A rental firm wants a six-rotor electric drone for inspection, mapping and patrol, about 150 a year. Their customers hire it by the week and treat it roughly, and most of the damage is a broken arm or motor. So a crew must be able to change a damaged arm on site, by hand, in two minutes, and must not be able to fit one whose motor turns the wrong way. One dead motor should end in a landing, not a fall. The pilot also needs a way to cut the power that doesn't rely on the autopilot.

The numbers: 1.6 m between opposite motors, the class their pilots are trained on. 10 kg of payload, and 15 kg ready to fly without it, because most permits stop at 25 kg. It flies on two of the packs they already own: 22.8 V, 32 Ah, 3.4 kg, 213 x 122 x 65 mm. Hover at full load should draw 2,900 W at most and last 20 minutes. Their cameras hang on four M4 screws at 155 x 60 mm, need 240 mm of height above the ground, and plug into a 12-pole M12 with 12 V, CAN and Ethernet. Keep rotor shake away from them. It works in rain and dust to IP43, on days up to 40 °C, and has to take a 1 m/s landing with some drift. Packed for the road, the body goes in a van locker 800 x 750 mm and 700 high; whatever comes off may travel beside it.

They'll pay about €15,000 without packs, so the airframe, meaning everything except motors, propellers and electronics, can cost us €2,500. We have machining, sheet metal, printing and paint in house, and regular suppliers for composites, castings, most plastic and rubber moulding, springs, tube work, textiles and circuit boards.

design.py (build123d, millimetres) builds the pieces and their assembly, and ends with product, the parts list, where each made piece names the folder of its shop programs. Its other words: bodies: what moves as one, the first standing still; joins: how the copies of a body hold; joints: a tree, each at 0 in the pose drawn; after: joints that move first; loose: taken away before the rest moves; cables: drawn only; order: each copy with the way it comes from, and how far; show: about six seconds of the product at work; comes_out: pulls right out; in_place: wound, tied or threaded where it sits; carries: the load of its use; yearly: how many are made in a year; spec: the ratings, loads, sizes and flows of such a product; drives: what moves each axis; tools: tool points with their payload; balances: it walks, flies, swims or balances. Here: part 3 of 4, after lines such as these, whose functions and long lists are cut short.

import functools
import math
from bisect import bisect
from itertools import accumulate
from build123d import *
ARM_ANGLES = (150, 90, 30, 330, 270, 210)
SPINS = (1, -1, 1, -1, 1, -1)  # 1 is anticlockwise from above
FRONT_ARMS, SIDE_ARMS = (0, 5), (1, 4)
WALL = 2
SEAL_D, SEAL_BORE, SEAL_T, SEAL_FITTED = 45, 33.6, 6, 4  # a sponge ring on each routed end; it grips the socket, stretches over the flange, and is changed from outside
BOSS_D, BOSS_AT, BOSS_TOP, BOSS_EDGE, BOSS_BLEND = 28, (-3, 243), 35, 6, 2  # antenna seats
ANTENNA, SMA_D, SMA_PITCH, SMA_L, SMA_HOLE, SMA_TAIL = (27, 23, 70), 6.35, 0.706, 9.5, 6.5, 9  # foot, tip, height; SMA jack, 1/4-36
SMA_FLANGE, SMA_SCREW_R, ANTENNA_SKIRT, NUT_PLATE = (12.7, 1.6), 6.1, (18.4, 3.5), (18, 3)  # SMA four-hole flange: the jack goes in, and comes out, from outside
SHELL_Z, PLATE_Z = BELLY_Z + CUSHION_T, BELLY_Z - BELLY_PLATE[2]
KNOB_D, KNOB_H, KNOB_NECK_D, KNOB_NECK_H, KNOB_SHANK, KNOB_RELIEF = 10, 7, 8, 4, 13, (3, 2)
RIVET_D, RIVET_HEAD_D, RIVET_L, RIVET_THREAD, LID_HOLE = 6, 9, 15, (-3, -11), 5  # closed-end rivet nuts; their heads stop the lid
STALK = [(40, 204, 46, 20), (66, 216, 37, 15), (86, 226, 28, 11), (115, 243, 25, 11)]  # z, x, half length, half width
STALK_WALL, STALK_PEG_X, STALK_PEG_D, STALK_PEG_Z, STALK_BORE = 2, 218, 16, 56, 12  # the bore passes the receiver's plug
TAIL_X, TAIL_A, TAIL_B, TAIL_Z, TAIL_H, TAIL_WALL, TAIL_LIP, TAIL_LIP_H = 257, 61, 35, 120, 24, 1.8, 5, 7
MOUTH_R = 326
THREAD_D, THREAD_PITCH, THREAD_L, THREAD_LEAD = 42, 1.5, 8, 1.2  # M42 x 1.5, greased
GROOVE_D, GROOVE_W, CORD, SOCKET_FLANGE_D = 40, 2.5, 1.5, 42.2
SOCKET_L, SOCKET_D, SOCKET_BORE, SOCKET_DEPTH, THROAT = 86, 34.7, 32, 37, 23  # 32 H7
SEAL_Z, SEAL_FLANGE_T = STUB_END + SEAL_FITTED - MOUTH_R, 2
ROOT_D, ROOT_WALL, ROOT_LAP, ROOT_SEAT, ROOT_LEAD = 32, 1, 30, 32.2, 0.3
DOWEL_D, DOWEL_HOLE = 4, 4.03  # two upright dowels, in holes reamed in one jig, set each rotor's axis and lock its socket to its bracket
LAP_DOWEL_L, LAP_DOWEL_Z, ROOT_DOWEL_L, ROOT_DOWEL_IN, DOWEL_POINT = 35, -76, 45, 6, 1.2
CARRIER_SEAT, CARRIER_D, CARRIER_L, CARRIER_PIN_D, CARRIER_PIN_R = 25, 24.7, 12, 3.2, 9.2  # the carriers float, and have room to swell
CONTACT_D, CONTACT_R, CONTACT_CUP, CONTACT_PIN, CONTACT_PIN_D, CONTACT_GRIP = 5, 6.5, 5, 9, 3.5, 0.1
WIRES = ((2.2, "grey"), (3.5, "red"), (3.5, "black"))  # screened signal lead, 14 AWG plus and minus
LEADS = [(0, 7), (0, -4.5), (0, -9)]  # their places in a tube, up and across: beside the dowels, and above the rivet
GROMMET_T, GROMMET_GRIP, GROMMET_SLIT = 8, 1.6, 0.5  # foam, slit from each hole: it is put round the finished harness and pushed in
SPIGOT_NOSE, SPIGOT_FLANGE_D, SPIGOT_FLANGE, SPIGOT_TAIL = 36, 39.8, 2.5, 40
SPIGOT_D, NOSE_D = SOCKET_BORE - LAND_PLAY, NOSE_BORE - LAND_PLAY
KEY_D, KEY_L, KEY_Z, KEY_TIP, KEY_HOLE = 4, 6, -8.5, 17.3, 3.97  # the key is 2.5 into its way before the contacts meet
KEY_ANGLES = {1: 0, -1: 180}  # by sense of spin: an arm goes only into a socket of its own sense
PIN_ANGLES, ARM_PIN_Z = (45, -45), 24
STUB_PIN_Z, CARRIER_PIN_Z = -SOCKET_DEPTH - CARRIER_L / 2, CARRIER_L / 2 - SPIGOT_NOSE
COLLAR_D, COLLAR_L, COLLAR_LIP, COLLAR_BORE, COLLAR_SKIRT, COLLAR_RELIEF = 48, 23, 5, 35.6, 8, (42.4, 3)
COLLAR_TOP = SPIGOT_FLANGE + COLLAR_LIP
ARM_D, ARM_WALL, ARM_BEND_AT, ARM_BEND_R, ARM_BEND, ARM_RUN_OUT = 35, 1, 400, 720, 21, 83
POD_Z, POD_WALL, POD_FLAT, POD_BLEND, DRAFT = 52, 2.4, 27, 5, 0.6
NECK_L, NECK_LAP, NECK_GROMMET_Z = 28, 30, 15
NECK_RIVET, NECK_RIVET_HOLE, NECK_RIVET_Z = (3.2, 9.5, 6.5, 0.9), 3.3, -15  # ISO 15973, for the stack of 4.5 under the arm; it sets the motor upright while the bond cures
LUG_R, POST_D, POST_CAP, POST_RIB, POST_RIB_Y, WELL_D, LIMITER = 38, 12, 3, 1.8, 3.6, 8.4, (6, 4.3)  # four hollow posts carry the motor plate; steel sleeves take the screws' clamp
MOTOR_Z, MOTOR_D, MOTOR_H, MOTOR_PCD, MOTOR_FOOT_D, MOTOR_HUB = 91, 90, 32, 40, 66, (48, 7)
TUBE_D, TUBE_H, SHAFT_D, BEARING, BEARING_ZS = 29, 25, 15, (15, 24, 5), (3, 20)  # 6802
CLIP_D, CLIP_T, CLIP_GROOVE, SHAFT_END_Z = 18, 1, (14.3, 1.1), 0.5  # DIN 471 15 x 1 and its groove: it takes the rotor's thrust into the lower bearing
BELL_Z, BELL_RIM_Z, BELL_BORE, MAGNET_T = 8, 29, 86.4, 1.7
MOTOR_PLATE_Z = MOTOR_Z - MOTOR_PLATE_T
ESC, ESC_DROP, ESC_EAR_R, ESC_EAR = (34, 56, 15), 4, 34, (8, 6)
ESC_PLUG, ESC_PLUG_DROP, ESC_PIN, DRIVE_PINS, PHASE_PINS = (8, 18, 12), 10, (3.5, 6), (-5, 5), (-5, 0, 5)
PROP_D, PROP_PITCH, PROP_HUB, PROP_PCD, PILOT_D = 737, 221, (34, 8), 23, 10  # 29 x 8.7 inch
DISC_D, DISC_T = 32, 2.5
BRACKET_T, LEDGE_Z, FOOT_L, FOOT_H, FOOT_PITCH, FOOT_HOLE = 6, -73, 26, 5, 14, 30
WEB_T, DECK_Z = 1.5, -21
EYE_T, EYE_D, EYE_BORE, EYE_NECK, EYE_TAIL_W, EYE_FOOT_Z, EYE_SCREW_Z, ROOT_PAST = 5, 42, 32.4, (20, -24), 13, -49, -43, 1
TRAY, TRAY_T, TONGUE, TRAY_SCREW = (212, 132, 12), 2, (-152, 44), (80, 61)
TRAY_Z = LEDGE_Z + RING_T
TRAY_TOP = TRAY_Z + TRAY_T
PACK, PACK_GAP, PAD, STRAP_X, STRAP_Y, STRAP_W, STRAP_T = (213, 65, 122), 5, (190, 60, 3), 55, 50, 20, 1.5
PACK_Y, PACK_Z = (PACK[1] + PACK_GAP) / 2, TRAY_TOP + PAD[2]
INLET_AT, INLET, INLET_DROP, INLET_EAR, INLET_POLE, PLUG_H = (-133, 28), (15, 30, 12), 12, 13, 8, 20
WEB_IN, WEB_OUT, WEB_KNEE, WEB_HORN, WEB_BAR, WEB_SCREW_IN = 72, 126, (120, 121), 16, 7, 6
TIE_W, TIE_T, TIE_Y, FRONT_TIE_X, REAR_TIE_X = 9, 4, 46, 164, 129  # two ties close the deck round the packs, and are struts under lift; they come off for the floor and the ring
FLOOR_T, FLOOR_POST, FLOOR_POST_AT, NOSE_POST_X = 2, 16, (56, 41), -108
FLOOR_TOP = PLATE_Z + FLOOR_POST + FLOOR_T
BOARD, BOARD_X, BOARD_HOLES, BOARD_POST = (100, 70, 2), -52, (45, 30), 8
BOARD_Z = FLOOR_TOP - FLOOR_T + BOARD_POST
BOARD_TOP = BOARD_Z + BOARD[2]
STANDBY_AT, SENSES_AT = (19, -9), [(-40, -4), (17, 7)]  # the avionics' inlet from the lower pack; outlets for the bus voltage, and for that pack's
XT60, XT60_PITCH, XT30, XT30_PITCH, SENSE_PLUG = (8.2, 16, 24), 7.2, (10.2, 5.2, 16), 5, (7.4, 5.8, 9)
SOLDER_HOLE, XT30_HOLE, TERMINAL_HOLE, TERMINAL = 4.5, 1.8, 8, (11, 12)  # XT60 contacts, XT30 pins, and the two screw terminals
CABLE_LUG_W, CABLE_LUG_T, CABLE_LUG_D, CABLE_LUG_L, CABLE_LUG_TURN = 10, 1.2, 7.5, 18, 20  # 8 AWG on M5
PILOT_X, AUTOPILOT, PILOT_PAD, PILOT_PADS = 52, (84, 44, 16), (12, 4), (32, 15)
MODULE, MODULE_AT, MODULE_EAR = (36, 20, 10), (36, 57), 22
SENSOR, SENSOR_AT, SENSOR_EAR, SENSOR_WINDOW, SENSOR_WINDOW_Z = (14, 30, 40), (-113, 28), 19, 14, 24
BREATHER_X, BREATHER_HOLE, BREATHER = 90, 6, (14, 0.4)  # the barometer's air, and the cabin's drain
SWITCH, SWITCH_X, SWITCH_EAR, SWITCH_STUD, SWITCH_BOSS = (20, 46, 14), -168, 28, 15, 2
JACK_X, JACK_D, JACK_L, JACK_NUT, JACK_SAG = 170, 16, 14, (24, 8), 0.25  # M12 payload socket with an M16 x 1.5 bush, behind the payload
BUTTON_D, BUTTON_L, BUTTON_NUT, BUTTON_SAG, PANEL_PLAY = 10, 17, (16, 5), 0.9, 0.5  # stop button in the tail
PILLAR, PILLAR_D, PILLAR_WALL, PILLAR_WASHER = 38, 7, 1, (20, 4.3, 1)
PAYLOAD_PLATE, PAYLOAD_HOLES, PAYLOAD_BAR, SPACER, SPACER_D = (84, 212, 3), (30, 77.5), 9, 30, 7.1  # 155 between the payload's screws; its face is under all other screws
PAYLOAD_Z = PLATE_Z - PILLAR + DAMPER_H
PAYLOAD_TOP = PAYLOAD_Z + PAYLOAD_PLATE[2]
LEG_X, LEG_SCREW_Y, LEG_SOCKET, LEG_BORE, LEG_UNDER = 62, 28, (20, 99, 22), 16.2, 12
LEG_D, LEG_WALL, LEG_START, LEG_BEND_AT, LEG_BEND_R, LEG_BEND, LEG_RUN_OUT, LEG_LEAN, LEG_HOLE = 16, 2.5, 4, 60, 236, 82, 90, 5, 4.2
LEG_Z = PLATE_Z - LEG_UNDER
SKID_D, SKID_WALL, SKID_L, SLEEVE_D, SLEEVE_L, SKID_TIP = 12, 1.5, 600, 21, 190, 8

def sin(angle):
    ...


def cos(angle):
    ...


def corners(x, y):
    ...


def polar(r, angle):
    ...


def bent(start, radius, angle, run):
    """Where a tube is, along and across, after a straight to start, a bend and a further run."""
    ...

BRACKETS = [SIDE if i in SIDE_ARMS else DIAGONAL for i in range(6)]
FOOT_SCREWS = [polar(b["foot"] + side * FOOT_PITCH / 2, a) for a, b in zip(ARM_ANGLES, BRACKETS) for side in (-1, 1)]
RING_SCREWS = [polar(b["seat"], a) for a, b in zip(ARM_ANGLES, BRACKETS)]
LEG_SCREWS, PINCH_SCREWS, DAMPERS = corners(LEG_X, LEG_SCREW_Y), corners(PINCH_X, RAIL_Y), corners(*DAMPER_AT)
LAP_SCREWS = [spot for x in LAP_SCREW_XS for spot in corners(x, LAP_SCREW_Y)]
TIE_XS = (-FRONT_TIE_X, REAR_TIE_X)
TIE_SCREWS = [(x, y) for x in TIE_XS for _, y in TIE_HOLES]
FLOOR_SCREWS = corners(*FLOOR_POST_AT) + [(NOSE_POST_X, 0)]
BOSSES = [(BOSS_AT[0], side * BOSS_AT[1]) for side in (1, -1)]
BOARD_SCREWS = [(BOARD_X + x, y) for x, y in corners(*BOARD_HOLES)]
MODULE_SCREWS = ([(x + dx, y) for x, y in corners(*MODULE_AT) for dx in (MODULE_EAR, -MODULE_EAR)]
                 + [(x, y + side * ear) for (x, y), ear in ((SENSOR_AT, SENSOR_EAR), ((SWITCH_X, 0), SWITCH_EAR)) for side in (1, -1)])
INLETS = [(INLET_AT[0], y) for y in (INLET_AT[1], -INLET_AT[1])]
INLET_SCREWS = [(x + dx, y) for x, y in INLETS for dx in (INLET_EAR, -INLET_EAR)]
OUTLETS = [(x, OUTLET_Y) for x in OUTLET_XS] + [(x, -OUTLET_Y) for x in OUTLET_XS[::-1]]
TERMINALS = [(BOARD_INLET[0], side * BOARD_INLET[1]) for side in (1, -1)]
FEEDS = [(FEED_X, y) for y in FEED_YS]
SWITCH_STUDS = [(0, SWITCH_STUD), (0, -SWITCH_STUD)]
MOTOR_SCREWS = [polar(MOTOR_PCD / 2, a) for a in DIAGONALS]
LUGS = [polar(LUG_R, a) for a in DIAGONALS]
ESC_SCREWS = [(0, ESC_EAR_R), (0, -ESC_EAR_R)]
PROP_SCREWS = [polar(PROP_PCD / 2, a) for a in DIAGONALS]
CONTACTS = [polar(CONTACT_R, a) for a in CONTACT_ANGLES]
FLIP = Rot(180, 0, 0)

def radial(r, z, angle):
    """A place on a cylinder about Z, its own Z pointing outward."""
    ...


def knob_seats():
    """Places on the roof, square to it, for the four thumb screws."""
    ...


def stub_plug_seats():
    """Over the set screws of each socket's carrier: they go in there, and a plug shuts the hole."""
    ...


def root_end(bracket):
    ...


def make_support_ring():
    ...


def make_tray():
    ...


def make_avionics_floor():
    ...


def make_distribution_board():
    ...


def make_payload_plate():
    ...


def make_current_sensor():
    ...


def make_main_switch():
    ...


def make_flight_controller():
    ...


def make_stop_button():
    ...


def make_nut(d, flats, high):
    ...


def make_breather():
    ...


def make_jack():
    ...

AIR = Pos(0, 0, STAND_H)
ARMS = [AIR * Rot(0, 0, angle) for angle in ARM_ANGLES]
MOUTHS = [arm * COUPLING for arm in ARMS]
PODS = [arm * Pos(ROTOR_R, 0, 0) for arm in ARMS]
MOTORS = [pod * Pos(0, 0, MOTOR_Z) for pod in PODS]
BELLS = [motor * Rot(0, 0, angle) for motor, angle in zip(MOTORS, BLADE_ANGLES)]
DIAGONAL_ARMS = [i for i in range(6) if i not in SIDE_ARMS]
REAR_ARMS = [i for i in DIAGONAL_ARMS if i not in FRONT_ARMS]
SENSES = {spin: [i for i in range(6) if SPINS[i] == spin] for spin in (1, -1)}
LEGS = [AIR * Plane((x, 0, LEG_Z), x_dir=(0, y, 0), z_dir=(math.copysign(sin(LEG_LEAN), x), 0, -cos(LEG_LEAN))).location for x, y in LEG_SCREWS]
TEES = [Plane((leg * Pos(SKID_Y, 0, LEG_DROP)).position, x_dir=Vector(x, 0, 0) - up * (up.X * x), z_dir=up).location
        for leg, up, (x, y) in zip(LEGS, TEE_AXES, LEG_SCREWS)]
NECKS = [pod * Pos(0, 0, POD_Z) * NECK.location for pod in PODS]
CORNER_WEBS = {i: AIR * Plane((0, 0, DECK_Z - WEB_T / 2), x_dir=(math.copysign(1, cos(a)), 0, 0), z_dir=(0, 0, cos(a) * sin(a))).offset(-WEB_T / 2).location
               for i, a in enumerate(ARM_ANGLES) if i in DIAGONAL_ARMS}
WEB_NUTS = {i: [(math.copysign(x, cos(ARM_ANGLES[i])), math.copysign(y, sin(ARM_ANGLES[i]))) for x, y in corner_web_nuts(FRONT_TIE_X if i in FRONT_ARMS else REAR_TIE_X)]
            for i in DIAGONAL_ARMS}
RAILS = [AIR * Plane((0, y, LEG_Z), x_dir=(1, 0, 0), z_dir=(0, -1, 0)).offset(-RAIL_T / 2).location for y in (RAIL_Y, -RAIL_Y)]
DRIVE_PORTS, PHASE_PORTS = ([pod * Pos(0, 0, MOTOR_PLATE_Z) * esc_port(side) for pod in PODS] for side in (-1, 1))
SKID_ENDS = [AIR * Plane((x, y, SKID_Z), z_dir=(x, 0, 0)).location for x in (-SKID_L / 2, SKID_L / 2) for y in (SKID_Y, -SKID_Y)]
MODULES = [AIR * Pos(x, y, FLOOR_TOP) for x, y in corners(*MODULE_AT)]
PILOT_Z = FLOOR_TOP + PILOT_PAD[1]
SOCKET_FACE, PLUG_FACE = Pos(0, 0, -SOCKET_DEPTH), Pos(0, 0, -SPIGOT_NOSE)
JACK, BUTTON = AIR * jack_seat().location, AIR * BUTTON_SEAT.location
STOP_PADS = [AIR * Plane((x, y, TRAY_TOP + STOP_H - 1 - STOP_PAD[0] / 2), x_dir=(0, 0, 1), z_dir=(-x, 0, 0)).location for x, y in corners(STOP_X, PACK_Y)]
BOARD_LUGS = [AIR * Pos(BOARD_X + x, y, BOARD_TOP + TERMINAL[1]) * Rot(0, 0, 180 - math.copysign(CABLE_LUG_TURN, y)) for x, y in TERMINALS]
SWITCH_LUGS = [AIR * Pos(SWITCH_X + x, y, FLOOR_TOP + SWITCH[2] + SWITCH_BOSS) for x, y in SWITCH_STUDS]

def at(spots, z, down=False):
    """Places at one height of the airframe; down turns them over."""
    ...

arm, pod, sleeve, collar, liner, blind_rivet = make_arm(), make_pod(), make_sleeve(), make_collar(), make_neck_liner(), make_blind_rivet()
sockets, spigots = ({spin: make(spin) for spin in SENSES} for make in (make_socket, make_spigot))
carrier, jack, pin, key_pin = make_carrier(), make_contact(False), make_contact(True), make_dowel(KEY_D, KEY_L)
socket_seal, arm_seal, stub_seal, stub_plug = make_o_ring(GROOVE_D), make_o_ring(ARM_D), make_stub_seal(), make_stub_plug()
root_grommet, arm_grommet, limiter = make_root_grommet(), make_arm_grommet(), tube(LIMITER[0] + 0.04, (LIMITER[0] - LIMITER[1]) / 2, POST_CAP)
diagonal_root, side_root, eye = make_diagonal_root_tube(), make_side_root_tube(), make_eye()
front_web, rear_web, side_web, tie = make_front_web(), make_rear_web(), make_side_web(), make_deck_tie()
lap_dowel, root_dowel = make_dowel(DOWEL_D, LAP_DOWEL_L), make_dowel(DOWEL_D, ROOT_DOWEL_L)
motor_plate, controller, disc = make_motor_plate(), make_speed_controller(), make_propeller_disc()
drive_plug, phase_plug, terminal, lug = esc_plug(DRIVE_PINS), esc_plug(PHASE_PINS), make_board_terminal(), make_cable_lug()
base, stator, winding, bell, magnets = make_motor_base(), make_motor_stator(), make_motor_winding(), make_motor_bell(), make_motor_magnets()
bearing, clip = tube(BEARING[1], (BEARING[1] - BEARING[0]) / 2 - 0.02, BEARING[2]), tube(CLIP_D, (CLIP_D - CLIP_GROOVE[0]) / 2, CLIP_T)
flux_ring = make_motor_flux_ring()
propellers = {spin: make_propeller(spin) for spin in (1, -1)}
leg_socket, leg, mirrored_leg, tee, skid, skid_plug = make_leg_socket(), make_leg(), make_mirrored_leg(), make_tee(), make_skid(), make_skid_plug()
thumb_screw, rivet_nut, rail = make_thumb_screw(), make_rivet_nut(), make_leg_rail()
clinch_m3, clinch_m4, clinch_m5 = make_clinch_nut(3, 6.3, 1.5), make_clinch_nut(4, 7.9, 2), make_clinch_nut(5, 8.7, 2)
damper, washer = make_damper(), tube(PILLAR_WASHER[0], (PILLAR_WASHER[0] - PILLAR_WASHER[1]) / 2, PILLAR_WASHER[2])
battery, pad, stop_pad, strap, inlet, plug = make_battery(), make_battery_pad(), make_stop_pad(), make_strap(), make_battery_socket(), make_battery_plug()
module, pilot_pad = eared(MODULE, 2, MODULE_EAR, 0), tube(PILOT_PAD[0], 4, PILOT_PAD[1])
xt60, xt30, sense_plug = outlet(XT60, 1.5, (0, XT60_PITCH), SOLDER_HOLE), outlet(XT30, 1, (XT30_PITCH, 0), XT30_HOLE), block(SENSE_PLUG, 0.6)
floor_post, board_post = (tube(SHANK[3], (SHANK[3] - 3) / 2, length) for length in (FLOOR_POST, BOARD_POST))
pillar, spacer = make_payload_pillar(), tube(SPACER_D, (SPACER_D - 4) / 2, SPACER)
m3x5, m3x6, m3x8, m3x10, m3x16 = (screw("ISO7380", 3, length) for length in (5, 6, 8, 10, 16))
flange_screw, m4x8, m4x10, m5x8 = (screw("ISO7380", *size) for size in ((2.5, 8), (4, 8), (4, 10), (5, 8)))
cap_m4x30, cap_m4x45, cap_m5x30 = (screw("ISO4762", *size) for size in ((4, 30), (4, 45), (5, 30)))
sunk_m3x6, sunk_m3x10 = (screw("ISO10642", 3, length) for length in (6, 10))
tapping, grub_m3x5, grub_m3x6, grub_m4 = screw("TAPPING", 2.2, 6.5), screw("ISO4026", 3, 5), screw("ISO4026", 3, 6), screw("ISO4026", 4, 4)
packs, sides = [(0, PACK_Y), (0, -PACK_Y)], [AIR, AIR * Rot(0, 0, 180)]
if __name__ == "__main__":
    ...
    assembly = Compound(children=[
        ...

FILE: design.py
        *[p * sunk_m3x10 for p in at(FOOT_SCREWS, PLATE_Z, True)],  # Bracket screw
        *[CORNER_WEBS[i] * front_web for i in FRONT_ARMS],  # Front web
        *[CORNER_WEBS[i] * rear_web for i in REAR_ARMS],  # Rear web
        *[p * Pos(0, 0, DECK_Z) * side_web for p in sides],  # Side web
        *[p * clinch_m3 for spots in WEB_NUTS.values() for p in at(spots, DECK_Z - WEB_T, True)],  # Web nut
        *[p * Pos(b["face"] - WEB_SCREW_IN, 0, b["top"] + WEB_T) * m3x8 for p, b in zip(ARMS, BRACKETS)],  # Web screw
        *[AIR * Pos(x, 0, DECK_Z) * tie for x in TIE_XS],  # Deck tie
        *[p * m3x6 for p in at(LAP_SCREWS, DECK_Z + WEB_T)],  # Deck screw
        *[p * m3x8 for p in at(TIE_SCREWS, DECK_Z + TIE_T)],  # Tie screw
        *[MOUTHS[i] * sockets[1] for i in SENSES[1]],  # Socket
        *[MOUTHS[i] * sockets[-1] for i in SENSES[-1]],  # Clockwise socket

        *[p * Pos(0, 0, SEAL_Z - (SEAL_T + SEAL_FITTED) / 2) * stub_seal for p in MOUTHS],  # Stub seal
        *[MOUTHS[i] * Pos(0, 0, ROOT_LAP - SOCKET_L) * FLIP * diagonal_root for i in DIAGONAL_ARMS],  # Diagonal root tube
        *[MOUTHS[i] * Pos(0, 0, ROOT_LAP - SOCKET_L) * FLIP * side_root for i in SIDE_ARMS],  # Side root tube
        *[p * radial(-LAP_DOWEL_L / 2, LAP_DOWEL_Z, 0) * lap_dowel for p in MOUTHS],  # Socket dowel
        *[p * Pos(b["column"] + ROOT_DOWEL_IN, 0, ROOT_D / 2 - ROOT_DOWEL_L) * root_dowel for p, b in zip(ARMS, BRACKETS)],  # Root dowel
        *[p * Pos(0, 0, root_end(b) - MOUTH_R) * root_grommet for p, b in zip(MOUTHS, BRACKETS)],  # Root grommet
        *[p * Pos(0, 0, z) * carrier for p in MOUTHS for z in (STUB_PIN_Z, CARRIER_PIN_Z)],  # Contact carrier
        *[p * SOCKET_FACE * Pos(*c) * jack for p in MOUTHS for c in CONTACTS[1:]],  # Power jack
        *[p * SOCKET_FACE * Pos(*CONTACTS[0]) * jack for p in MOUTHS],  # Signal jack
        *[p * PLUG_FACE * Pos(*c) * FLIP * pin for p in MOUTHS for c in CONTACTS[1:]],  # Power pin
        *[p * PLUG_FACE * Pos(*CONTACTS[0]) * FLIP * pin for p in MOUTHS],  # Signal pin
        *[p * radial(SOCKET_D / 2 - 1, STUB_PIN_Z, a) * grub_m3x6 for p in MOUTHS for a in PIN_ANGLES],  # Socket set screw
        *[AIR * p * stub_plug for p in stub_plug_seats()],  # Stub plug
        *[p * Pos(0, 0, -THREAD_L - GROOVE_W / 2) * socket_seal for p in MOUTHS],  # Socket O-ring
        *[MOUTHS[i] * spigots[1] for i in SENSES[1]],  # Spigot
        *[MOUTHS[i] * spigots[-1] for i in SENSES[-1]],  # Clockwise spigot
        *[p * radial(KEY_TIP - KEY_L, KEY_Z, KEY_ANGLES[spin]) * key_pin for p, spin in zip(MOUTHS, SPINS)],  # Key pin
        *[p * radial(NOSE_D / 2 - 0.2, CARRIER_PIN_Z, PIN_ANGLES[0]) * grub_m3x5 for p in MOUTHS],  # Carrier screw
        *[p * collar for p in MOUTHS],  # Collar
        *[p * Pos(0, 0, SPIGOT_FLANGE + COLLAR_LIP / 2) * arm_seal for p in MOUTHS],  # Arm O-ring
        *[p * arm for p in ARMS],  # Arm
        *[p * radial(ARM_D / 2, ARM_PIN_Z, a) * m3x5 for p in MOUTHS for a in PIN_ANGLES],  # Arm screw
        *[p * Pos(0, 0, NECK_GROMMET_Z - GROMMET_T) * arm_grommet for p in NECKS],  # Arm grommet
        *[p * Pos(0, 0, POD_Z) * pod for p in PODS],  # Pod
        *[p * radial(ARM_D / 2, NECK_RIVET_Z, 180) * blind_rivet for p in NECKS],  # Pod rivet
        *[p * liner for p in NECKS],  # Neck liner
        *[p * Pos(*s, MOTOR_PLATE_Z - POST_CAP) * limiter for p in PODS for s in LUGS],  # Post sleeve
        *[p * Pos(0, 0, MOTOR_PLATE_Z) * motor_plate for p in PODS],  # Motor plate
        *[p * Pos(*s, MOTOR_PLATE_Z - POST_CAP) * FLIP * m4x8 for p in PODS for s in LUGS],  # Pod screw
        *[p * Pos(0, 0, MOTOR_PLATE_Z) * controller for p in PODS],  # Speed controller
        *[p * drive_plug for p in DRIVE_PORTS],  # Drive plug
        *[p * phase_plug for p in PHASE_PORTS],  # Phase plug
        *[p * Pos(*s, MOTOR_PLATE_Z - ESC_EAR[1]) * FLIP * m3x10 for p in PODS for s in ESC_SCREWS],  # Controller screw
        *[p * Pos(*s, MOTOR_PLATE_Z) * FLIP * m4x10 for p in PODS for s in MOTOR_SCREWS],  # Motor screw
        *[p * base for p in MOTORS],  # Motor base
        *[p * stator for p in MOTORS],  # Motor stator
        *[p * winding for p in MOTORS],  # Motor winding
        *[p * Pos(0, 0, z) * bearing for p in MOTORS for z in BEARING_ZS],  # Motor bearing
        *[p * bell for p in BELLS],  # Motor bell
        *[p * Pos(0, 0, BELL_Z) * flux_ring for p in BELLS],  # Motor flux ring
        *[p * magnets for p in BELLS],  # Motor magnets
        *[p * Pos(0, 0, BEARING_ZS[0] - CLIP_T) * clip for p in BELLS],  # Motor clip
        *[p * Pos(0, 0, MOTOR_H) * propellers[1] for p, spin in zip(BELLS, SPINS) if spin > 0],  # Anticlockwise propeller
        *[p * Pos(0, 0, MOTOR_H) * propellers[-1] for p, spin in zip(BELLS, SPINS) if spin < 0],  # Clockwise propeller
        *[p * Pos(0, 0, MOTOR_H + PROP_HUB[1]) * disc for p in BELLS],  # Propeller disc
        *[p * Pos(*s, MOTOR_H + PROP_HUB[1] + DISC_T) * m3x16 for p in BELLS for s in PROP_SCREWS],  # Propeller screw
        AIR * Pos(0, 0, FLOOR_TOP - FLOOR_T) * make_avionics_floor(),  # Avionics floor-1
        *[p * m3x6 for p in at(FLOOR_SCREWS, FLOOR_TOP)],  # Floor screw
        *[p * clinch_m3 for p in at(MODULE_SCREWS, FLOOR_TOP - FLOOR_T, True)],  # Module nut
        *[p * board_post for p in at(BOARD_SCREWS, FLOOR_TOP - FLOOR_T)],  # Board standoff
        AIR * Pos(BOARD_X, 0, BOARD_Z) * make_distribution_board(),  # Distribution board-1
        *[p * m3x6 for p in at(BOARD_SCREWS, BOARD_TOP)],  # Board screw
        *[p * Pos(BOARD_X, 0) * xt60 for p in at(OUTLETS, BOARD_TOP)],  # Motor outlet
        *[p * Pos(BOARD_X, 0) * xt30 for p in at(FEEDS, BOARD_TOP)],  # Regulator outlet
        AIR * Pos(BOARD_X, 0) * Pos(*STANDBY_AT, BOARD_TOP) * xt30,  # Standby inlet-1
        *[p * Pos(BOARD_X, 0) * sense_plug for p in at(SENSES_AT, BOARD_TOP)],  # Sense outlet
        *[p * Pos(BOARD_X, 0) * terminal for p in at(TERMINALS, BOARD_TOP)],  # Board terminal
        *[p * Pos(PILOT_X, 0) * pilot_pad for p in at(corners(*PILOT_PADS), FLOOR_TOP)],  # Controller damper
        AIR * Pos(PILOT_X, 0, PILOT_Z) * make_flight_controller(),  # Flight controller-1
        MODULES[0] * module,  # Radio receiver-1
        *[p * module for p in MODULES[1:3]],  # Avionics regulator
        MODULES[3] * module,  # Payload regulator-1
        AIR * Pos(*SENSOR_AT, FLOOR_TOP) * make_current_sensor(),  # Current sensor-1
        AIR * Pos(SWITCH_X, 0, FLOOR_TOP) * make_main_switch(),  # Main switch-1
        *[p * lug for p in BOARD_LUGS + SWITCH_LUGS],  # Cable lug
        *[p * Pos(0, 0, CABLE_LUG_T) * m5x8 for p in BOARD_LUGS + SWITCH_LUGS],  # Lug screw
        *[p * m3x6 for p in at(MODULE_SCREWS, FLOOR_TOP + 2)],  # Module screw
        AIR * Pos(0, 0, LEDGE_Z) * make_support_ring(),  # Support ring-1
        *[p * sunk_m3x10 for p in at(RING_SCREWS, TRAY_Z)],  # Ring screw
        AIR * Pos(0, 0, TRAY_Z) * make_tray(),  # Battery tray-1
        *[p * sunk_m3x6 for p in at(corners(*TRAY_SCREW), TRAY_TOP)],  # Tray screw
        *[p * inlet for p in at(INLETS, TRAY_Z)],  # Battery socket
        *[p * m3x5 for p in at(INLET_SCREWS, TRAY_Z + 2)],  # Socket screw
        *[p * Pos(0, PACK_Y, TRAY_TOP) * pad for p in sides],  # Battery pad
        *[p * stop_pad for p in STOP_PADS],  # Stop pad
        *[p * battery for p in at(packs, PACK_Z)],  # Battery
        *[p * plug for p in at(INLETS, TRAY_Z + INLET[2])],  # Battery plug
        *[p * Pos(x, 0, TRAY_Z) * strap for p in sides for x in (STRAP_X, -STRAP_X)],  # Strap
        JACK * make_jack(),  # Payload socket-1
        JACK * Pos(0, 0, -WALL - JACK_SAG) * FLIP * make_nut(JACK_D, *JACK_NUT),  # Socket nut-1
        BUTTON * make_stop_button(),  # Stop button-1
        BUTTON * Pos(0, 0, -WALL - BUTTON_SAG) * FLIP * make_nut(BUTTON_D, *BUTTON_NUT),  # Button nut-1
        AIR * Pos(BREATHER_X, 0, SHELL_Z) * make_breather(),  # Breather-1
        *[p * pillar for p in at(DAMPERS, PLATE_Z, True)],  # Payload pillar
        *[p * damper for p in at(DAMPERS, PLATE_Z - PILLAR)],  # Payload damper
        AIR * Pos(0, 0, PAYLOAD_Z) * make_payload_plate(),  # Payload plate-1
        *[p * spacer for p in at(corners(*PAYLOAD_HOLES), PAYLOAD_TOP, True)],  # Payload spacer
        *[p * washer for p in at(DAMPERS, PLATE_Z - PILLAR, True)],  # Payload washer
        *[p * cap_m4x45 for p in at(DAMPERS, PLATE_Z - PILLAR - PILLAR_WASHER[2], True)],  # Payload screw
        *[p * leg_socket for p in at([(LEG_X, 0), (-LEG_X, 0)], LEG_Z)],  # Leg socket
        *[p * leg for p in LEGS[::2]],  # Leg
        *[p * mirrored_leg for p in LEGS[1::2]],  # Mirrored leg
        *[p * cap_m4x30 for p in at(LEG_SCREWS, PLATE_Z - LEG_SOCKET[2], True)],  # Leg screw
        *[p * rail for p in RAILS],  # Leg rail
        *[p * cap_m5x30 for p in at(PINCH_SCREWS, LEG_Z - LEG_UNDER, True)],  # Rail screw
        *[p * tee for p in TEES],  # Tee
        *[p * radial(SKID_D / 2 + 4, 0, 90) * grub_m4 for p in TEES],  # Tee screw
        *[p * FLIP * skid for p in SKID_ENDS[:2]],  # Skid
        *[p * Pos(0, 0, -SKID_TIP - SLEEVE_L) * sleeve for p in SKID_ENDS[:2]],  # Red sleeve
        *[p * Pos(0, 0, -SKID_TIP - SLEEVE_L) * sleeve for p in SKID_ENDS[2:]],  # Black sleeve
        *[p * skid_plug for p in SKID_ENDS],  # Skid plug
    ])


# ---------------------------------------------------------------- product

def made(folder, material, finish, **more):
    return {"folder": folder, "material": material, "finish": finish, **more}


def bought(name, finish, grams, material="ABS", **more):
    return {"bought": name, "finish": finish, "material": material, "grams": grams, **more}


def thread(male, d, pitch, start, end, spot=(0, 0)):
    return {"male": male, "d": d, "pitch": pitch, "from": [*spot, start], "to": [*spot, end]}


def copies(name, count, index=0):
    """The index-th set of count copies of a piece."""
    return [f"{name}-{index * count + k + 1}" for k in range(count)]


def one_of(i, group, yes, no):
    """Arm i's copy of a piece that comes in two kinds."""
    return f"{yes}-{group.index(i) + 1}" if i in group else f"{no}-{[k for k in range(6) if k not in group].index(i) + 1}"


def point(place, *xyz):
    return [round(v, 2) for v in (place * Pos(*xyz)).position]


def way(place, *xyz):
    return [round(v, 4) for v in (Rot(*place.orientation) * Pos(*xyz)).position.normalized()]


def cable(d, finish, *stops):
    """Stops are (body, place, point, direction)."""
    return {"d": d, "finish": f"{finish} rubber", "through": [[body, point(place, *p), way(place, *v)] for body, place, p, v in stops]}


def arch(d, finish, start, end, top):
    """A lead in the lower bay between two terminals that face up."""
    across, middle = (end[0] - start[0], end[1] - start[1], 0), ((start[0] + end[0]) / 2, (start[1] + end[1]) / 2, top)
    reach = min(14 / math.hypot(*across), 0.5)
    bows = [middle] if reach > 0.4 else [(start[0] + f * across[0], start[1] + f * across[1], top) for f in (reach, 1 - reach)]
    return cable(d, finish, ("frame", AIR, start, UP), *[("frame", AIR, p, across) for p in bows], ("frame", AIR, end, DOWN))


UP, DOWN, OUT, IN = (0, 0, 1), (0, 0, -1), (1, 0, 0), (-1, 0, 0)
AL, STRONG_AL, SHEET = "aluminium 6061-T6", "aluminium 7075-T6", "aluminium 5052-H32"
BLACK, WHITE = "black anodised", "#f2f3f5 paint"
MOTOR = "brushless outrunner motor 8210, 100 rpm/V, 36 slots 42 poles, 48 V 1100 W"
ARM_NAMES, POD_NAMES = copies("Arm", 6), copies("Pod", 6)
SOCKET_NAMES, SPIGOT_NAMES = ([one_of(i, SENSES[1], name, f"Clockwise {name.lower()}") for i in range(6)] for name in ("Socket", "Spigot"))
ROOT_NAMES = [one_of(i, SIDE_ARMS, "Side root tube", "Diagonal root tube") for i in range(6)]
BRACKET_NAMES = [one_of(i, SIDE_ARMS, "Side bracket", "Diagonal bracket") for i in range(6)]
WEB_NAMES = [f"Side web-{SIDE_ARMS.index(i) + 1}" if i in SIDE_ARMS else f"Front web-{FRONT_ARMS.index(i) + 1}" if i in FRONT_ARMS else f"Rear web-{REAR_ARMS.index(i) + 1}" for i in range(6)]
PROP_NAMES = [one_of(i, SENSES[1], "Anticlockwise propeller", "Clockwise propeller") for i in range(6)]
LEG_NAMES = ["Leg-1", "Mirrored leg-1", "Leg-2", "Mirrored leg-2"]
LANE, LANE_PITCH, BAY_Z, LEAD_BEND = 9, 3.6, -94, 12  # the arms' leads: beside a bracket, under the ring, and their bends
KEEL_Z, COAX_X, COAX_Y, COAX_Z = -86, 22, 76, -80  # the switch's leads along the middle of the lower bay, and the antennas' leads
PORT_Z, MODULE_TOP = PILOT_Z + AUTOPILOT[2] + 1, FLOOR_TOP + MODULE[2]


def port(x, row):
    return PILOT_X + x, 13 * row, PORT_Z


def arm_cables(i):
    arm, body, mouth, angle = ARMS[i], f"arm {i + 1}", root_end(BRACKETS[i]), ARM_ANGLES[i]
    left = math.copysign(1, sin(angle))
    side = -left if i in DIAGONAL_ARMS and cos(angle) > 0 else left
    rear, (outlet_x, outlet_y) = CARRIER_L + CONTACT_CUP, OUTLETS[i]
    out = []
    for k, ((d, finish), contact, (up, across)) in enumerate(zip(WIRES, CONTACTS, LEADS)):
        if k:
            end = (BOARD_X + outlet_x, outlet_y + left * XT60_PITCH * (1.5 - k), BOARD_TOP + XT60[2])
        else:
            end = port((-32, -26, 20)[min(i, 5 - i)], left)
        lane, drop = side * LANE + LANE_PITCH * (k - 1), mouth - LEAD_BEND
        foot, goal = Vector(drop, lane, BAY_Z).rotate(Axis.Z, angle), Vector(*end[:2], BAY_Z)
        inward = (goal - foot).normalized() if k and i in SIDE_ARMS else Vector(polar(-1, angle))
        turn = foot + inward * (19 if i in SIDE_ARMS else 26)
        heading = (goal - turn).normalized()
        bow = Vector(*end[:2], end[2] + 13) - heading * 13
        out.append(cable(d, finish, ("frame", MOUTHS[i], (*contact, -SOCKET_DEPTH - rear), DOWN), *[("frame", arm, (r, -across, up), IN) for r in (MOUTH_R + LAP_DOWEL_Z + DOWEL_D, mouth)],
                         ("frame", arm, (drop, -across, up - LEAD_BEND), DOWN), ("frame", arm, (drop, lane, EYE_FOOT_Z), DOWN), ("frame", arm, (drop, lane, BAY_Z + 19), DOWN),
                         ("frame", AIR, tuple(turn), tuple(inward)), ("frame", AIR, tuple(bow), tuple(heading)), ("frame", AIR, end, DOWN)))
        along = [(bent(ARM_BEND_AT, ARM_BEND_R, a, 0), a) for a in (0, ARM_BEND / 2, ARM_BEND)]
        out.append(cable(d, finish, (body, MOUTHS[i], (*contact, rear - SPIGOT_NOSE), UP),
                         *[(body, arm, (r - up * sin(a), -across, z + up * cos(a)), (cos(a), 0, sin(a))) for (r, z), a in along],
                         *[(body, NECKS[i], (up, across, z), UP) for z in (-NECK_LAP, NECK_GROMMET_Z)], (body, DRIVE_PORTS[i], (0, 0.78 * across, ESC_PLUG[2]), DOWN)))
    edge, low, high = MOTOR_FOOT_D / 2, MOTOR_PLATE_Z - ESC_PLUG_DROP, MOTOR_Z + 1.5
    for y in PHASE_PINS:
        out.append(cable(2.5, "black", *[(body, PODS[i], (x, y, z), v) for x, z, v in (
            (ESC[0] / 2 + ESC_PLUG[2], low, OUT), (edge, low, OUT), (edge + (high - low) / 2, (high + low) / 2, UP), (edge, high, IN))]))
    return out


def framed(d, finish, *stops):
    """A lead on the airframe; stops are (point, direction), or (place, point, direction)."""
    return cable(d, finish, *[("frame", *stop) if len(stop) == 3 else ("frame", AIR, *stop) for stop in stops])


def cabin_cables():
    x, y = INLET_AT
    under, top, barrel = TRAY_Z - INLET_DROP, TRAY_Z + INLET[2] + PLUG_H, (CABLE_LUG_L, 0, CABLE_LUG_D / 2 + 0.2)
    *feeds, standby = [(BOARD_X + u, v, BOARD_TOP + XT30[2]) for u, v in FEEDS + [STANDBY_AT]]
    (mx, my), switch_top = MODULE_AT, FLOOR_TOP + SWITCH[2]
    out = [framed(6, "red" if pole > 0 else "black", ((-PACK[0] / 2, v + pole, top + 36), IN), ((x, v + pole, top), DOWN)) for v in (y, -y) for pole in (INLET_POLE, -INLET_POLE)]
    for s, link, main, at_switch, at_board in zip((1, -1), ("black", "red"), ("red", "black"), SWITCH_LUGS, BOARD_LUGS):
        out.append(framed(6, link, ((x, s * (y - INLET_POLE), under), DOWN), (at_switch, barrel, IN)))
        out.append(framed(6, main, ((x, s * (y + INLET_POLE), under), DOWN), ((SENSOR_AT[0], s * SENSOR_AT[1], FLOOR_TOP + SENSOR_WINDOW_Z), (1, -0.35 * s, 0)), (at_board, barrel, IN)))
        # Each pack reports its cells and its temperature, through the signal pins of its plug
        out.append(framed(2.2, "grey", ((-PACK[0] / 2, s * y, top + 36), IN), ((x, s * y, top), DOWN)))
        out.append(framed(2.2, "grey", ((x, s * y, under), DOWN), ((x + 9, s * y, under - 9), OUT), ((BOARD_X - 25, s * 13, KEEL_Z + 3), OUT),
                          ((PILOT_X + 12, s * 13, KEEL_Z + 3), OUT), ((*port(26, s)[:2], KEEL_Z - 12), DOWN), (port(26, s), DOWN)))
    for feed, (u, v) in zip(feeds, ((-mx, -my), (mx, -my), (-mx, my))):
        out += [arch(1.6, finish, (feed[0] + s * XT30_PITCH / 2, *feed[1:]), (u - 10 + 2 * s, v, MODULE_TOP), -100) for s, finish in ((-1, "red"), (1, "black"))]
    out += [arch(2.5, "grey", (10 - mx, s * my, MODULE_TOP), port(-20, s), -101) for s in (1, -1)]
    out.append(arch(2.2, "grey", (mx + 6, my, MODULE_TOP), port(32, 1), -102))
    # The radio's own 5 V, from the standby regulator beside it, round the foot of a bracket
    out.append(framed(2.2, "grey", ((MODULE[0] / 2 - mx, my - 7, MODULE_TOP - 4), OUT), ((0, 42, MODULE_TOP - 4), OUT), ((mx - MODULE[0] / 2, my - 7, MODULE_TOP - 4), OUT)))
    out += [arch(2.2, "grey", (BOARD_X + u, v, BOARD_TOP + SENSE_PLUG[2]), port(column, 0), high) for (u, v), column, high in zip(SENSES_AT, (-32, -20), (-99, -95))]
    out.append(framed(2.2, "grey", ((SENSOR_AT[0] + SENSOR[0] / 2, SENSOR_AT[1] - 11, FLOOR_TOP + 36), OUT), ((BOARD_X - 15, 0, -103), OUT), ((PILOT_X - 39, 0, -103), OUT), (port(-26, 0), DOWN)))
    out.append(framed(3.5, "black", ((STALK[-1][1], 0, TAIL_Z), DOWN), ((STALK_PEG_X, 0, 70), DOWN), ((STALK_PEG_X, 0, 40), DOWN), ((160, 14, -80), (-1, 0, -1.2)),
                      ((PILOT_X + AUTOPILOT[0] / 2, 14, PILOT_Z + 9), IN)))
    # The main switch: stop button and the radio's kill output; to the standby inlet, the feed from its live stud and the return of its own supply
    keel = [[((u, v, KEEL_Z), IN), ((SWITCH_X + 14, v, KEEL_Z), IN), ((SWITCH_X, v, KEEL_Z - 14), DOWN), ((SWITCH_X, v, switch_top), DOWN)] for u, v in ((120, -3), (-20, 3))]
    out.append(framed(2.5, "grey", (BUTTON, (0, 0, -BUTTON_L), DOWN), ((190, -8, -45), (-1, 0, -1)), *keel[0]))
    out.append(framed(2.2, "grey", ((mx - 14, my - 5, MODULE_TOP), UP), ((mx - 20, my - 22, KEEL_Z - 2), (-0.6, -1, 0)), *keel[1]))
    for s, finish, start in ((1, "red", (SWITCH_LUGS[1], (CABLE_LUG_L, 2, 6), OUT)), (-1, "black", ((SWITCH_X + SWITCH[0] / 2, -3, switch_top - 4), OUT))):
        pole = standby[0] + s * XT30_PITCH / 2
        out.append(framed(1.6, finish, start, ((SENSOR_AT[0] - 12, -8 - s, -106), OUT), ((pole - 9, -8 - s, standby[2] + 9 + s), OUT), ((pole, *standby[1:]), DOWN)))
    # The payload socket: 12 V from its regulator, CAN from the flight controller, Ethernet from the radio
    for v, via, end in ((-4, (68, -32), (mx + 14, -my + 5, MODULE_TOP)), (0, (100, -8), port(32, -1)), (4, (68, 32), (mx + 14, my - 5, MODULE_TOP))):
        out.append(framed(2.5, "grey", (JACK, (v, 0, -JACK_L), DOWN), ((135, v, BAY_Z), IN), ((*via, BAY_Z - 3), (end[0] - 135, end[1] - v, 0)), (end, DOWN)))
    # The antennas: along a root tube, down inside the deck, and to the radio. Each is drawn without the 60 of slack that lets its jack be lifted
    for (u, v), jack in zip(BOSSES, (mx - 8, mx - 2)):
        s, over = math.copysign(1, v), ROOT_D / 2 + 3
        down = [((u, v, BOSS_TOP - SMA_TAIL), DOWN), ((u, v - 7 * s, over), (0, -s, 0)), ((u, v - 35 * s, over), (0, -s, 0)), ((14, 178 * s, 15), (0.5, -s, -0.3)),
                ((COAX_X + 4, 145 * s, 0), (0, -s, -0.2)), ((COAX_X + 4, s * (COAX_Y + 14), -6), (0, -s, 0)), *[((COAX_X, s * COAX_Y, z), DOWN) for z in (DECK_Z, COAX_Z + 12)]]
        across = [((COAX_X, 12 - COAX_Y, COAX_Z), (0, 1, 0)), ((jack, my - 14, COAX_Z), (0, 1, 0))] if s < 0 else []
        out.append(framed(2, "black", *down, *across, ((jack, my, MODULE_TOP + 20), DOWN), ((jack, my, MODULE_TOP), DOWN)))
    return out


def put(names, direction=UP, travel=40):
    return {"put": [names] if isinstance(names, str) else names, "from": list(direction), "travel": travel}


def group(name, *steps):
    return {"group": name, "steps": list(steps)}


def radial_screws(names, place):
    return [put(name, way(place, *polar(1, a), 0), 15) for name, a in zip(names, PIN_ANGLES)]


def web_nuts(i):
    return copies("Web nut", len(WEB_NUTS[i]), DIAGONAL_ARMS.index(i)) if i in DIAGONAL_ARMS else []


def root_steps(i):
    n, out, back, b = i + 1, way(ARMS[i], *OUT), way(ARMS[i], *IN), BRACKETS[i]
    eyes = [put(name, side, 15) for names in (copies("Bracket eye", 2, i), copies("Eye screw", 2, i)) for name, side in zip(names, (back, out))]
    bracket = [group(f"bracket {n}", {"put": [WEB_NAMES[i]]}, *[put(name, DOWN, 10) for name in web_nuts(i)], put(BRACKET_NAMES[i], DOWN, 10), put(f"Web screw-{n}", UP, 15), *eyes),
               {"put": [f"@bracket {n}"], "path": [[0, 0, FOOT_H + 1], [v * (b["face"] - 70) for v in back], [0, 0, 300]]}, put(copies("Bracket screw", 2, i), DOWN, 20)]
    x, y = polar(b["column"] + ROOT_DOWEL_IN, ARM_ANGLES[i])
    socket = [group(f"jacks {n}", {"put": [f"Contact carrier-{2 * n - 1}"]}, put(copies("Power jack", 2, i) + [f"Signal jack-{n}"], out, 25)),
              group(f"socket {n}", {"put": [SOCKET_NAMES[i]]}, put(ROOT_NAMES[i], back), put(f"Socket dowel-{n}"), put(f"Socket O-ring-{n}", out, 25), put(f"Stub seal-{n}", back, 230)),
              put(f"@socket {n}", out, 240), {"put": [f"Root dowel-{n}"], "path": [[0, 0, ROOT_DOWEL_L + (EYE_D - ROOT_D) / 2 + 0.5], [0, -y, 0], [-x, 0, 0], [0, 0, 120]]},
              put(f"@jacks {n}", out, 60), *radial_screws(copies("Socket set screw", 2, i), MOUTHS[i]), *radial_screws(copies("Stub plug", 2, i), MOUTHS[i]),
              {"put": [f"Root grommet-{n}"], "path": [[v * 40 for v in back], [0, 0, 150]]}]
    return bracket, socket

def arm_steps(i):
    n, out, back = i + 1, way(ARMS[i], *OUT), way(ARMS[i], *IN)
    motor = [f"Motor {part}-{n}" for part in ("base", "stator", "winding", "bell", "flux ring", "magnets", "clip")] + copies("Motor bearing", 2, i)
    return [
        group(f"pins {n}", {"put": [f"Contact carrier-{2 * n}"]}, put(copies("Power pin", 2, i) + [f"Signal pin-{n}"], back, 25)),
        group(f"plug {n}", {"put": [SPIGOT_NAMES[i]]}, put(f"Key pin-{n}", way(MOUTHS[i], *polar(1, KEY_ANGLES[SPINS[i]]), 0), 10), put(f"@pins {n}", back, 30),
              *radial_screws([f"Carrier screw-{n}"], MOUTHS[i])),
        group(f"drive {n}", {"put": [f"Motor plate-{n}"]}, put(motor), put(copies("Motor screw", 4, i), DOWN, 15), put(f"Speed controller-{n}", DOWN, 20),
              put(copies("Controller screw", 2, i), DOWN, 25), put(f"Phase plug-{n}", out, 15)),
        group(f"cup {n}", {"put": [f"Neck liner-{n}"]}, put(POD_NAMES[i], way(NECKS[i], *UP), 60), put(copies("Post sleeve", 4, i))),
        group(f"ring {n}", {"put": [f"Collar-{n}"]}, put(f"Arm O-ring-{n}", out, 10)),
        group(f"arm {n}", {"put": [ARM_NAMES[i]]}, put(f"@cup {n}", way(NECKS[i], *UP)), put(f"Pod rivet-{n}", way(NECKS[i], *IN), 15),
              put(f"@ring {n}", back, 30), put(f"@plug {n}", back, 70), *radial_screws(copies("Arm screw", 2, i), MOUTHS[i]),
              {"put": [f"Arm grommet-{n}"], "path": [[v * 30 for v in way(NECKS[i], *UP)], [0, 0, 50]]},
              put(f"@drive {n}", UP, 60), put(copies("Pod screw", 4, i), DOWN, 45), {"put": [f"Drive plug-{n}"], "path": [[v * (ESC_PIN[1] + 1) for v in back], [0, 0, -45]]}),
        put(f"@arm {n}", out, 55)]


def arm_copies(i):
    single = ("Neck liner", "Arm grommet", "Pod rivet", "Key pin", "Carrier screw", "Signal pin", "Motor plate", "Speed controller", "Drive plug", "Phase plug",
              "Motor base", "Motor stator", "Motor winding")
    several = {"Power pin": 2, "Arm screw": 2, "Controller screw": 2, "Motor bearing": 2, "Post sleeve": 4, "Pod screw": 4, "Motor screw": 4}
    return [ARM_NAMES[i], POD_NAMES[i], SPIGOT_NAMES[i], f"Contact carrier-{2 * i + 2}", *[f"{name}-{i + 1}" for name in single],
            *[c for name, count in several.items() for c in copies(name, count, i)]]


def arm_joints(i):
    n, mouth = i + 1, {"at": point(MOUTHS[i], 0, 0, 0), "axis": way(ARMS[i], *OUT), "on": "frame", "comes_out": True}
    # A collar screws onto the frame's socket, but once off it stays on its arm, held by the spigot's flange
    return [{"name": f"collar {n}", "type": "screw", "moves": f"collar {n}", "pitch": THREAD_PITCH, "range": [0, COLLAR_TURN], **mouth},
            {"name": f"arm {n}", "type": "slide", "moves": f"arm {n}", "range": [0, SPIGOT_NOSE + CONTACT_PIN], "after": {f"collar {n}": COLLAR_TURN},
             "holds_by": [f"Collar-{n}", SPIGOT_NAMES[i]], **mouth},
            {"name": f"rotor {n}", "type": "hinge", "on": f"arm {n}", "moves": f"rotor {n}", "at": point(MOTORS[i], 0, 0, TUBE_H), "axis": [0, 0, 1]}]


def gear_steps():
    steps = [put(copies("Leg socket", 2) + copies("Leg rail", 2), DOWN, 30)]
    steps += [put(name, (0, math.copysign(1, y), 0), LEG_BEND_AT) for name, (x, y) in zip(LEG_NAMES, LEG_SCREWS)]
    steps += [put(copies("Leg screw", 4) + copies("Rail screw", 4), DOWN, 40)] + [put(f"Tee-{k + 1}", way(tee, *DOWN), 30) for k, tee in enumerate(TEES)]
    steps += [put(copies("Skid", 2), IN, 420)] + [put(f"Tee screw-{k + 1}", way(tee, 0, 1, 0), 10) for k, tee in enumerate(TEES)]
    return steps + [put(copies("Red sleeve", 2), IN, 205), put(copies("Black sleeve", 2), OUT, 205), put(copies("Skid plug", 2), IN, 15), put(copies("Skid plug", 2, 1), OUT, 15)]


COLLAR_TURN, KNOB_TURN = 5.5 * 360, 19 * 360  # until the collar is off its thread, and the thumb screw out of the hatch
ROOT_STEPS = [root_steps(i) for i in range(6)]
BELLY_NUTS = copies("Leg nut", 4) + copies("Rail nut", 4) + copies("Payload nut", 4)
SOLDERED = copies("Motor outlet", 6) + copies("Regulator outlet", 3) + copies("Board terminal", 2) + copies("Sense outlet", 2) + ["Standby inlet-1"]
CLINCHED = {"Belly plate-1": BELLY_NUTS + copies("Floor standoff", 5), **{WEB_NAMES[i]: web_nuts(i) for i in DIAGONAL_ARMS},
            "Avionics floor-1": copies("Board standoff", 4) + copies("Module nut", 12), "Payload plate-1": copies("Payload spacer", 4)}
SEAT_WAYS = [[round(v, 4) for v in seat.z_dir] for seat in knob_seats()]

product = {
    "name": "Industrial hexacopter, 1.6 m wheelbase",
    "yearly": 150,
    "pieces": {
        "Fuselage": made("fuselage", "PA6", WHITE, inside="dark grey plastic"),
        "Nose band": bought("self-adhesive polyurethane film 0.3, red, cut to shape", "#d0142c plastic", 10),
        "Hatch": made("hatch", "ABS", WHITE),
        "Hatch frame": made("hatch_frame", "PA12", "#e9e9e4 plastic"),
        "Thumb screw": made("thumb_screw", "stainless steel 303", "stainless steel", threads=[thread(True, 4, 0.7, -KNOB_RELIEF[1], -KNOB_SHANK)]),
        "Tail stalk": made("tail_stalk", "PA12", WHITE),
        "Tail cap": made("tail_cap", "PA12", WHITE),
        "Socket": made("socket", AL, BLACK, threads=[thread(True, THREAD_D, THREAD_PITCH, 0, -THREAD_L)]),
        "Clockwise socket": made("clockwise_socket", AL, BLACK, threads=[thread(True, THREAD_D, THREAD_PITCH, 0, -THREAD_L)]),
        "Spigot": made("spigot", AL, "aluminium"),
        "Clockwise spigot": made("clockwise_spigot", AL, "aluminium"),
        "Collar": made("collar", AL, BLACK, threads=[thread(False, THREAD_D, THREAD_PITCH, COLLAR_TOP - COLLAR_L + COLLAR_SKIRT, SPIGOT_FLANGE - COLLAR_RELIEF[1])]),
        "Contact carrier": made("contact_carrier", "PA6 V0", "#e8e2cf plastic"),
        "Root grommet": made("root_grommet", "foam", "black foam"),
        "Arm grommet": made("arm_grommet", "foam", "black foam"),
        "Stub seal": made("stub_seal", "foam", "white foam"),
        "Antenna plate": made("antenna_plate", AL, "aluminium"),
        "Diagonal root tube": made("diagonal_root_tube", AL, "aluminium"),
        "Side root tube": made("side_root_tube", AL, "aluminium"),
        "Arm": made("arm", AL, WHITE),
        "Pod": made("pod", "PA6-GF30", WHITE),
        "Neck liner": made("neck_liner", AL, "aluminium"),
        "Motor plate": made("motor_plate", AL, BLACK),
        "Propeller disc": made("propeller_disc", AL, BLACK),
        "Diagonal bracket": made("diagonal_bracket", STRONG_AL, BLACK),
        "Side bracket": made("side_bracket", STRONG_AL, BLACK),
        "Bracket eye": made("bracket_eye", AL, BLACK),
        "Front web": made("front_web", AL, BLACK),
        "Rear web": made("rear_web", AL, BLACK),
        "Side web": made("side_web", AL, BLACK),
        "Deck tie": made("deck_tie", AL, BLACK),
        "Support ring": made("support_ring", AL, BLACK),
        "Battery tray": made("battery_tray", SHEET, BLACK),
        "Battery pad": made("battery_pad", "foam", "dark grey foam"),
        "Stop pad": made("stop_pad", "foam", "dark grey foam"),
        "Belly cushion": made("belly_cushion", "foam", "black foam"),
        "Avionics floor": made("avionics_floor", SHEET, BLACK),
        "Distribution board": made("distribution_board", "FR4", "green plastic"),
        "Belly plate": made("belly_plate", AL, BLACK),
        "Payload plate": made("payload_plate", AL, BLACK),
        "Payload pillar": made("payload_pillar", AL, BLACK),
        "Leg socket": made("leg_socket", AL, BLACK),
        "Leg rail": made("leg_rail", AL, BLACK),
        "Leg": made("leg", STRONG_AL, BLACK),
        "Mirrored leg": made("mirrored_leg", STRONG_AL, BLACK),
        "Tee": made("tee", AL, "aluminium"),
        "Skid": made("skid", STRONG_AL, BLACK),
        "Red sleeve": made("sleeve", "foam", "#b3283c foam"),
        "Black sleeve": made("sleeve", "foam", "black foam"),
        "Motor base": bought(MOTOR, BLACK, 40, AL, threads=[thread(False, 4, 0.7, 0, MOTOR_HUB[1], s) for s in MOTOR_SCREWS]),
        "Motor stator": bought(MOTOR, "dark grey steel", 75, "electrical steel M270-35A"),
        "Motor winding": bought(MOTOR, "copper", 52, "copper"),
        "Motor bearing": bought(MOTOR, "steel", 7, "bearing steel 100Cr6"),
        "Motor bell": bought(MOTOR, BLACK, 28, AL, threads=[thread(False, 3, 0.5, MOTOR_H, TUBE_H + 1, s) for s in PROP_SCREWS]),
        "Motor flux ring": bought(MOTOR, "black paint", 34, "mild steel S235"),
        "Motor magnets": bought(MOTOR, "nickel", 28, "mild steel S235"),
        "Motor clip": bought(MOTOR, "blackened steel", 1, "spring steel"),
        "Anticlockwise propeller": bought("carbon propeller 29 x 8.7 inch, CCW", "#3c424c plastic", 96, "PA6-GF30"),
        "Clockwise propeller": bought("carbon propeller 29 x 8.7 inch, CW", "#3c424c plastic", 96, "PA6-GF30"),
        "Speed controller": bought("potted brushless speed controller 12S 60 A, IP67, with heat sink, sockets and current limit", BLACK, 62, AL),
        "Drive plug": bought("sealed keyed plug with latch, two poles of 40 A and two for signals", "black plastic", 5, "PA6"),
        "Phase plug": bought("sealed keyed plug with latch, three poles of 40 A", "black plastic", 5, "PA6"),
        "Post sleeve": bought("knurled compression limiter for M4, 6 x 3", "stainless steel", 0.3, "stainless steel 303"),
        "Pod rivet": bought("closed-end blind rivet ISO 15973 3.2 x 9.5, grip 3.5 to 5", "aluminium", 0.3, SHEET),
        "Power jack": bought("gilded bullet socket contact 3.5 mm 40 A, knurled", "gold", 2, "brass C360"),
        "Power pin": bought("gilded bullet pin contact 3.5 mm 40 A, knurled", "gold", 3, "brass C360"),
        "Signal jack": bought("coaxial socket contact, two poles, knurled", "gold", 2, "brass C360"),
        "Signal pin": bought("coaxial pin contact, two poles, knurled", "gold", 2, "brass C360"),
        "Battery": bought("lithium polymer flight battery 6S 22.8 V 32 Ah with thermistor, isolated CAN and a protection board that cuts only the charge", "#30343c plastic", 3400),  # pouch cells in a shrunk sleeve
        "Battery plug": bought("anti-spark plug with four signal pins, 110 A and 300 A peak", "black plastic", 18, "PA6"),
        "Battery socket": bought("anti-spark panel socket with four signal pins, 110 A and 300 A peak", "black plastic", 18, "PA6"),
        "Main switch": bought("latching solid-state battery switch 60 V 200 A, 2500 A for 20 ms, with soft start of 0.3 s, trip over 800 A after 20 ms and two isolated stop inputs", BLACK, 45, AL,
                              threads=[thread(False, 5, 0.8, SWITCH[2] + SWITCH_BOSS, SWITCH[2] + SWITCH_BOSS - 10, s) for s in SWITCH_STUDS]),
        "Board terminal": bought("solder-in screw terminal M5, 200 A", "tin", 9, "brass C360", threads=[thread(False, 5, 0.8, TERMINAL[1], TERMINAL[1] - 10)]),
        "Cable lug": bought("tubular cable lug 8 AWG, M5", "tin", 3.5, "copper"),
        "Strap": bought("hook-and-loop battery strap 20 x 500", "black fabric", 9, "fabric", flexible=True),  # drawn as a closed loop, without its 100 of overlap
        # Each outlet is drawn mated, as one piece: only its socket is soldered to the board, and its plug comes off with the lead
        "Motor outlet": bought("keyed connector pair XT60, 60 A", "yellow plastic", 7, "PA6"),
        "Regulator outlet": bought("keyed connector pair XT30, 15 A", "yellow plastic", 2, "PA6"),
        "Standby inlet": bought("keyed connector pair XT30, 15 A", "yellow plastic", 2, "PA6"),
        "Sense outlet": bought("keyed connector pair JST XH, 2 poles", "white plastic", 1, "PA6"),
        "Flight controller": bought("flight controller module 5 V 3 W with gyros and barometer", "dark grey plastic", 73),
        "Controller damper": bought("self-adhesive damping pad 12 x 4", "blue foam", 0.3, "foam"),
        # The radio's and the payload regulator's cases are bedded in thermal paste on the avionics floor, which spreads their heat
        "Radio receiver": bought("radio module for control, telemetry and video, 2.4 GHz, 5 V 4 W, in an aluminium case, with two antenna sockets, Ethernet and a kill output", BLACK, 30, AL),
        "Antenna": bought("stub antenna 2.4 GHz 27 x 70, SMA plug, IP67", "black plastic", 22, threads=[thread(False, SMA_D, SMA_PITCH, ANTENNA_SKIRT[1], SMA_L + 0.5)]),
        "Antenna jack": bought("sealed SMA jack with four-hole flange, on a coaxial lead with MMCX plug", "gold", 4, "brass C360", threads=[thread(True, SMA_D, SMA_PITCH, SMA_L, SMA_FLANGE[1])]),
        "Avionics regulator": bought("step-down regulator module, 9 to 60 V in, 5 V 3 A", "blue plastic", 16),
        "Payload regulator": bought("step-down regulator module 60 V to 12 V 3 A, in an aluminium case", "red anodised", 16, AL),
        "Current sensor": bought("Hall current sensor 200 A, through-hole, 5 V", "blue plastic", 25),
        "Satellite receiver": bought("GNSS receiver module with compass 5 V 0.5 W, self-adhesive", "black plastic", 32),
        "Stop button": bought("latching panel push button, M10 x 0.75 bush, IP67, 24 V 1 A", "red plastic", 5, threads=[thread(True, BUTTON_D, 0.75, 0, -10)]),
        "Breather": bought("self-adhesive vent patch 14, polyester mesh", "black fabric", 0.1, "fabric"),
        "Button nut": {"bought": "ISO4035 M10x0.75"},
        "Payload socket": bought("locking panel socket M12, 12 poles, IP67, M16 x 1.5 bush", "nickel", 18, "brass C360", threads=[thread(True, JACK_D, 1.5, 0, -JACK_L)]),
        "Socket nut": {"bought": "ISO4035 M16x1.5"},
        "Payload damper": bought("shouldered isolation bush 20 x 20, silicone 10 Shore A, 5.5 N/mm", "black rubber", 5.5, "silicone"),
        "Payload washer": bought("mudguard washer M4, 20 x 1", "stainless steel", 2.4, "stainless steel 304"),
        "Hatch gasket": bought("self-adhesive EPDM foam tape 6 x 4, extra soft", "dark grey foam", 2.5, "foam"),
        "Rivet nut": bought("knurled closed-end rivet nut M4, flat head with seal", "stainless steel", 3, "stainless steel 304", threads=[thread(False, 4, 0.7, *RIVET_THREAD)]),
        "Stub plug": bought("push-in blanking plug with domed head, for a hole of 3.4 in a wall of 2", "black rubber", 0.1, "rubber EPDM"),
        "Skid plug": bought("ribbed tube plug 12", "black plastic", 0.9, "HDPE"),
        "Socket O-ring": {"bought": f"ORING {GROOVE_D}x{CORD}"},
        "Arm O-ring": {"bought": f"ORING {ARM_D}x{CORD}"},
        "Key pin": {"bought": f"ISO2338 {KEY_D}x{KEY_L}"},
        "Socket dowel": {"bought": f"ISO2338 {DOWEL_D}x{LAP_DOWEL_L}"},
        "Root dowel": {"bought": f"ISO2338 {DOWEL_D}x{ROOT_DOWEL_L}"},
        "Floor standoff": {"bought": f"STANDOFF M3x{FLOOR_POST}"},
        "Board standoff": {"bought": f"STANDOFF M3x{BOARD_POST}"},
        "Module nut": {"bought": "CLINCH M3"},
        "Leg nut": {"bought": "CLINCH M4"},
        "Web nut": {"bought": "CLINCH M3"},
        "Payload nut": {"bought": "CLINCH M4"},
        "Rail nut": {"bought": "CLINCH M5"},
        "Payload spacer": {"bought": f"STANDOFF M4x{SPACER}"},
        **{name: {"bought": size, "finish": "blackened steel"} for name, size in {  # out of the weather
            "Eye screw": "ISO7380 M3x10", "Carrier screw": "ISO4026 M3x5", "Floor screw": "ISO7380 M3x6", "Board screw": "ISO7380 M3x6",
            "Module screw": "ISO7380 M3x6", "Ring screw": "ISO10642 M3x10", "Tray screw": "ISO10642 M3x6", "Socket screw": "ISO7380 M3x5",
            "Web screw": "ISO7380 M3x8", "Deck screw": "ISO7380 M3x6", "Tie screw": "ISO7380 M3x8", "Socket set screw": "ISO4026 M3x6"}.items()},
        "Arm screw": {"bought": "ISO7380 M3x5", "finish": "black stainless steel"},
        **{name: {"bought": size, "finish": "stainless steel"} for name, size in {
            "Tail screw": "TAPPING 2.2x6.5", "Antenna screw": "ISO7380 M2.5x8", "Rail screw": "ISO4762 M5x30", "Propeller screw": "ISO7380 M3x16",
            "Pod screw": "ISO7380 M4x8", "Controller screw": "ISO7380 M3x10", "Motor screw": "ISO7380 M4x10", "Bracket screw": "ISO10642 M3x10",
            "Payload screw": "ISO4762 M4x45", "Leg screw": "ISO4762 M4x30", "Tee screw": "ISO4026 M4x4", "Lug screw": "ISO7380 M5x8"}.items()},
    },
    "bodies": {
        "frame": ["Fuselage-1"],
        **{f"rotor {i + 1}": [f"Motor bell-{i + 1}", f"Motor flux ring-{i + 1}", f"Motor magnets-{i + 1}", f"Motor clip-{i + 1}", PROP_NAMES[i], f"Propeller disc-{i + 1}",
                              *copies("Propeller screw", 4, i)] for i in range(6)},
        **{f"arm {i + 1}": arm_copies(i) for i in range(6)},
        **{f"collar {n}": [f"Collar-{n}", f"Arm O-ring-{n}"] for n in range(1, 7)},
        **{f"thumb screw {n}": [f"Thumb screw-{n}"] for n in range(1, 5)},
        "hatch": ["Hatch-1", "Hatch frame-1"],
    },
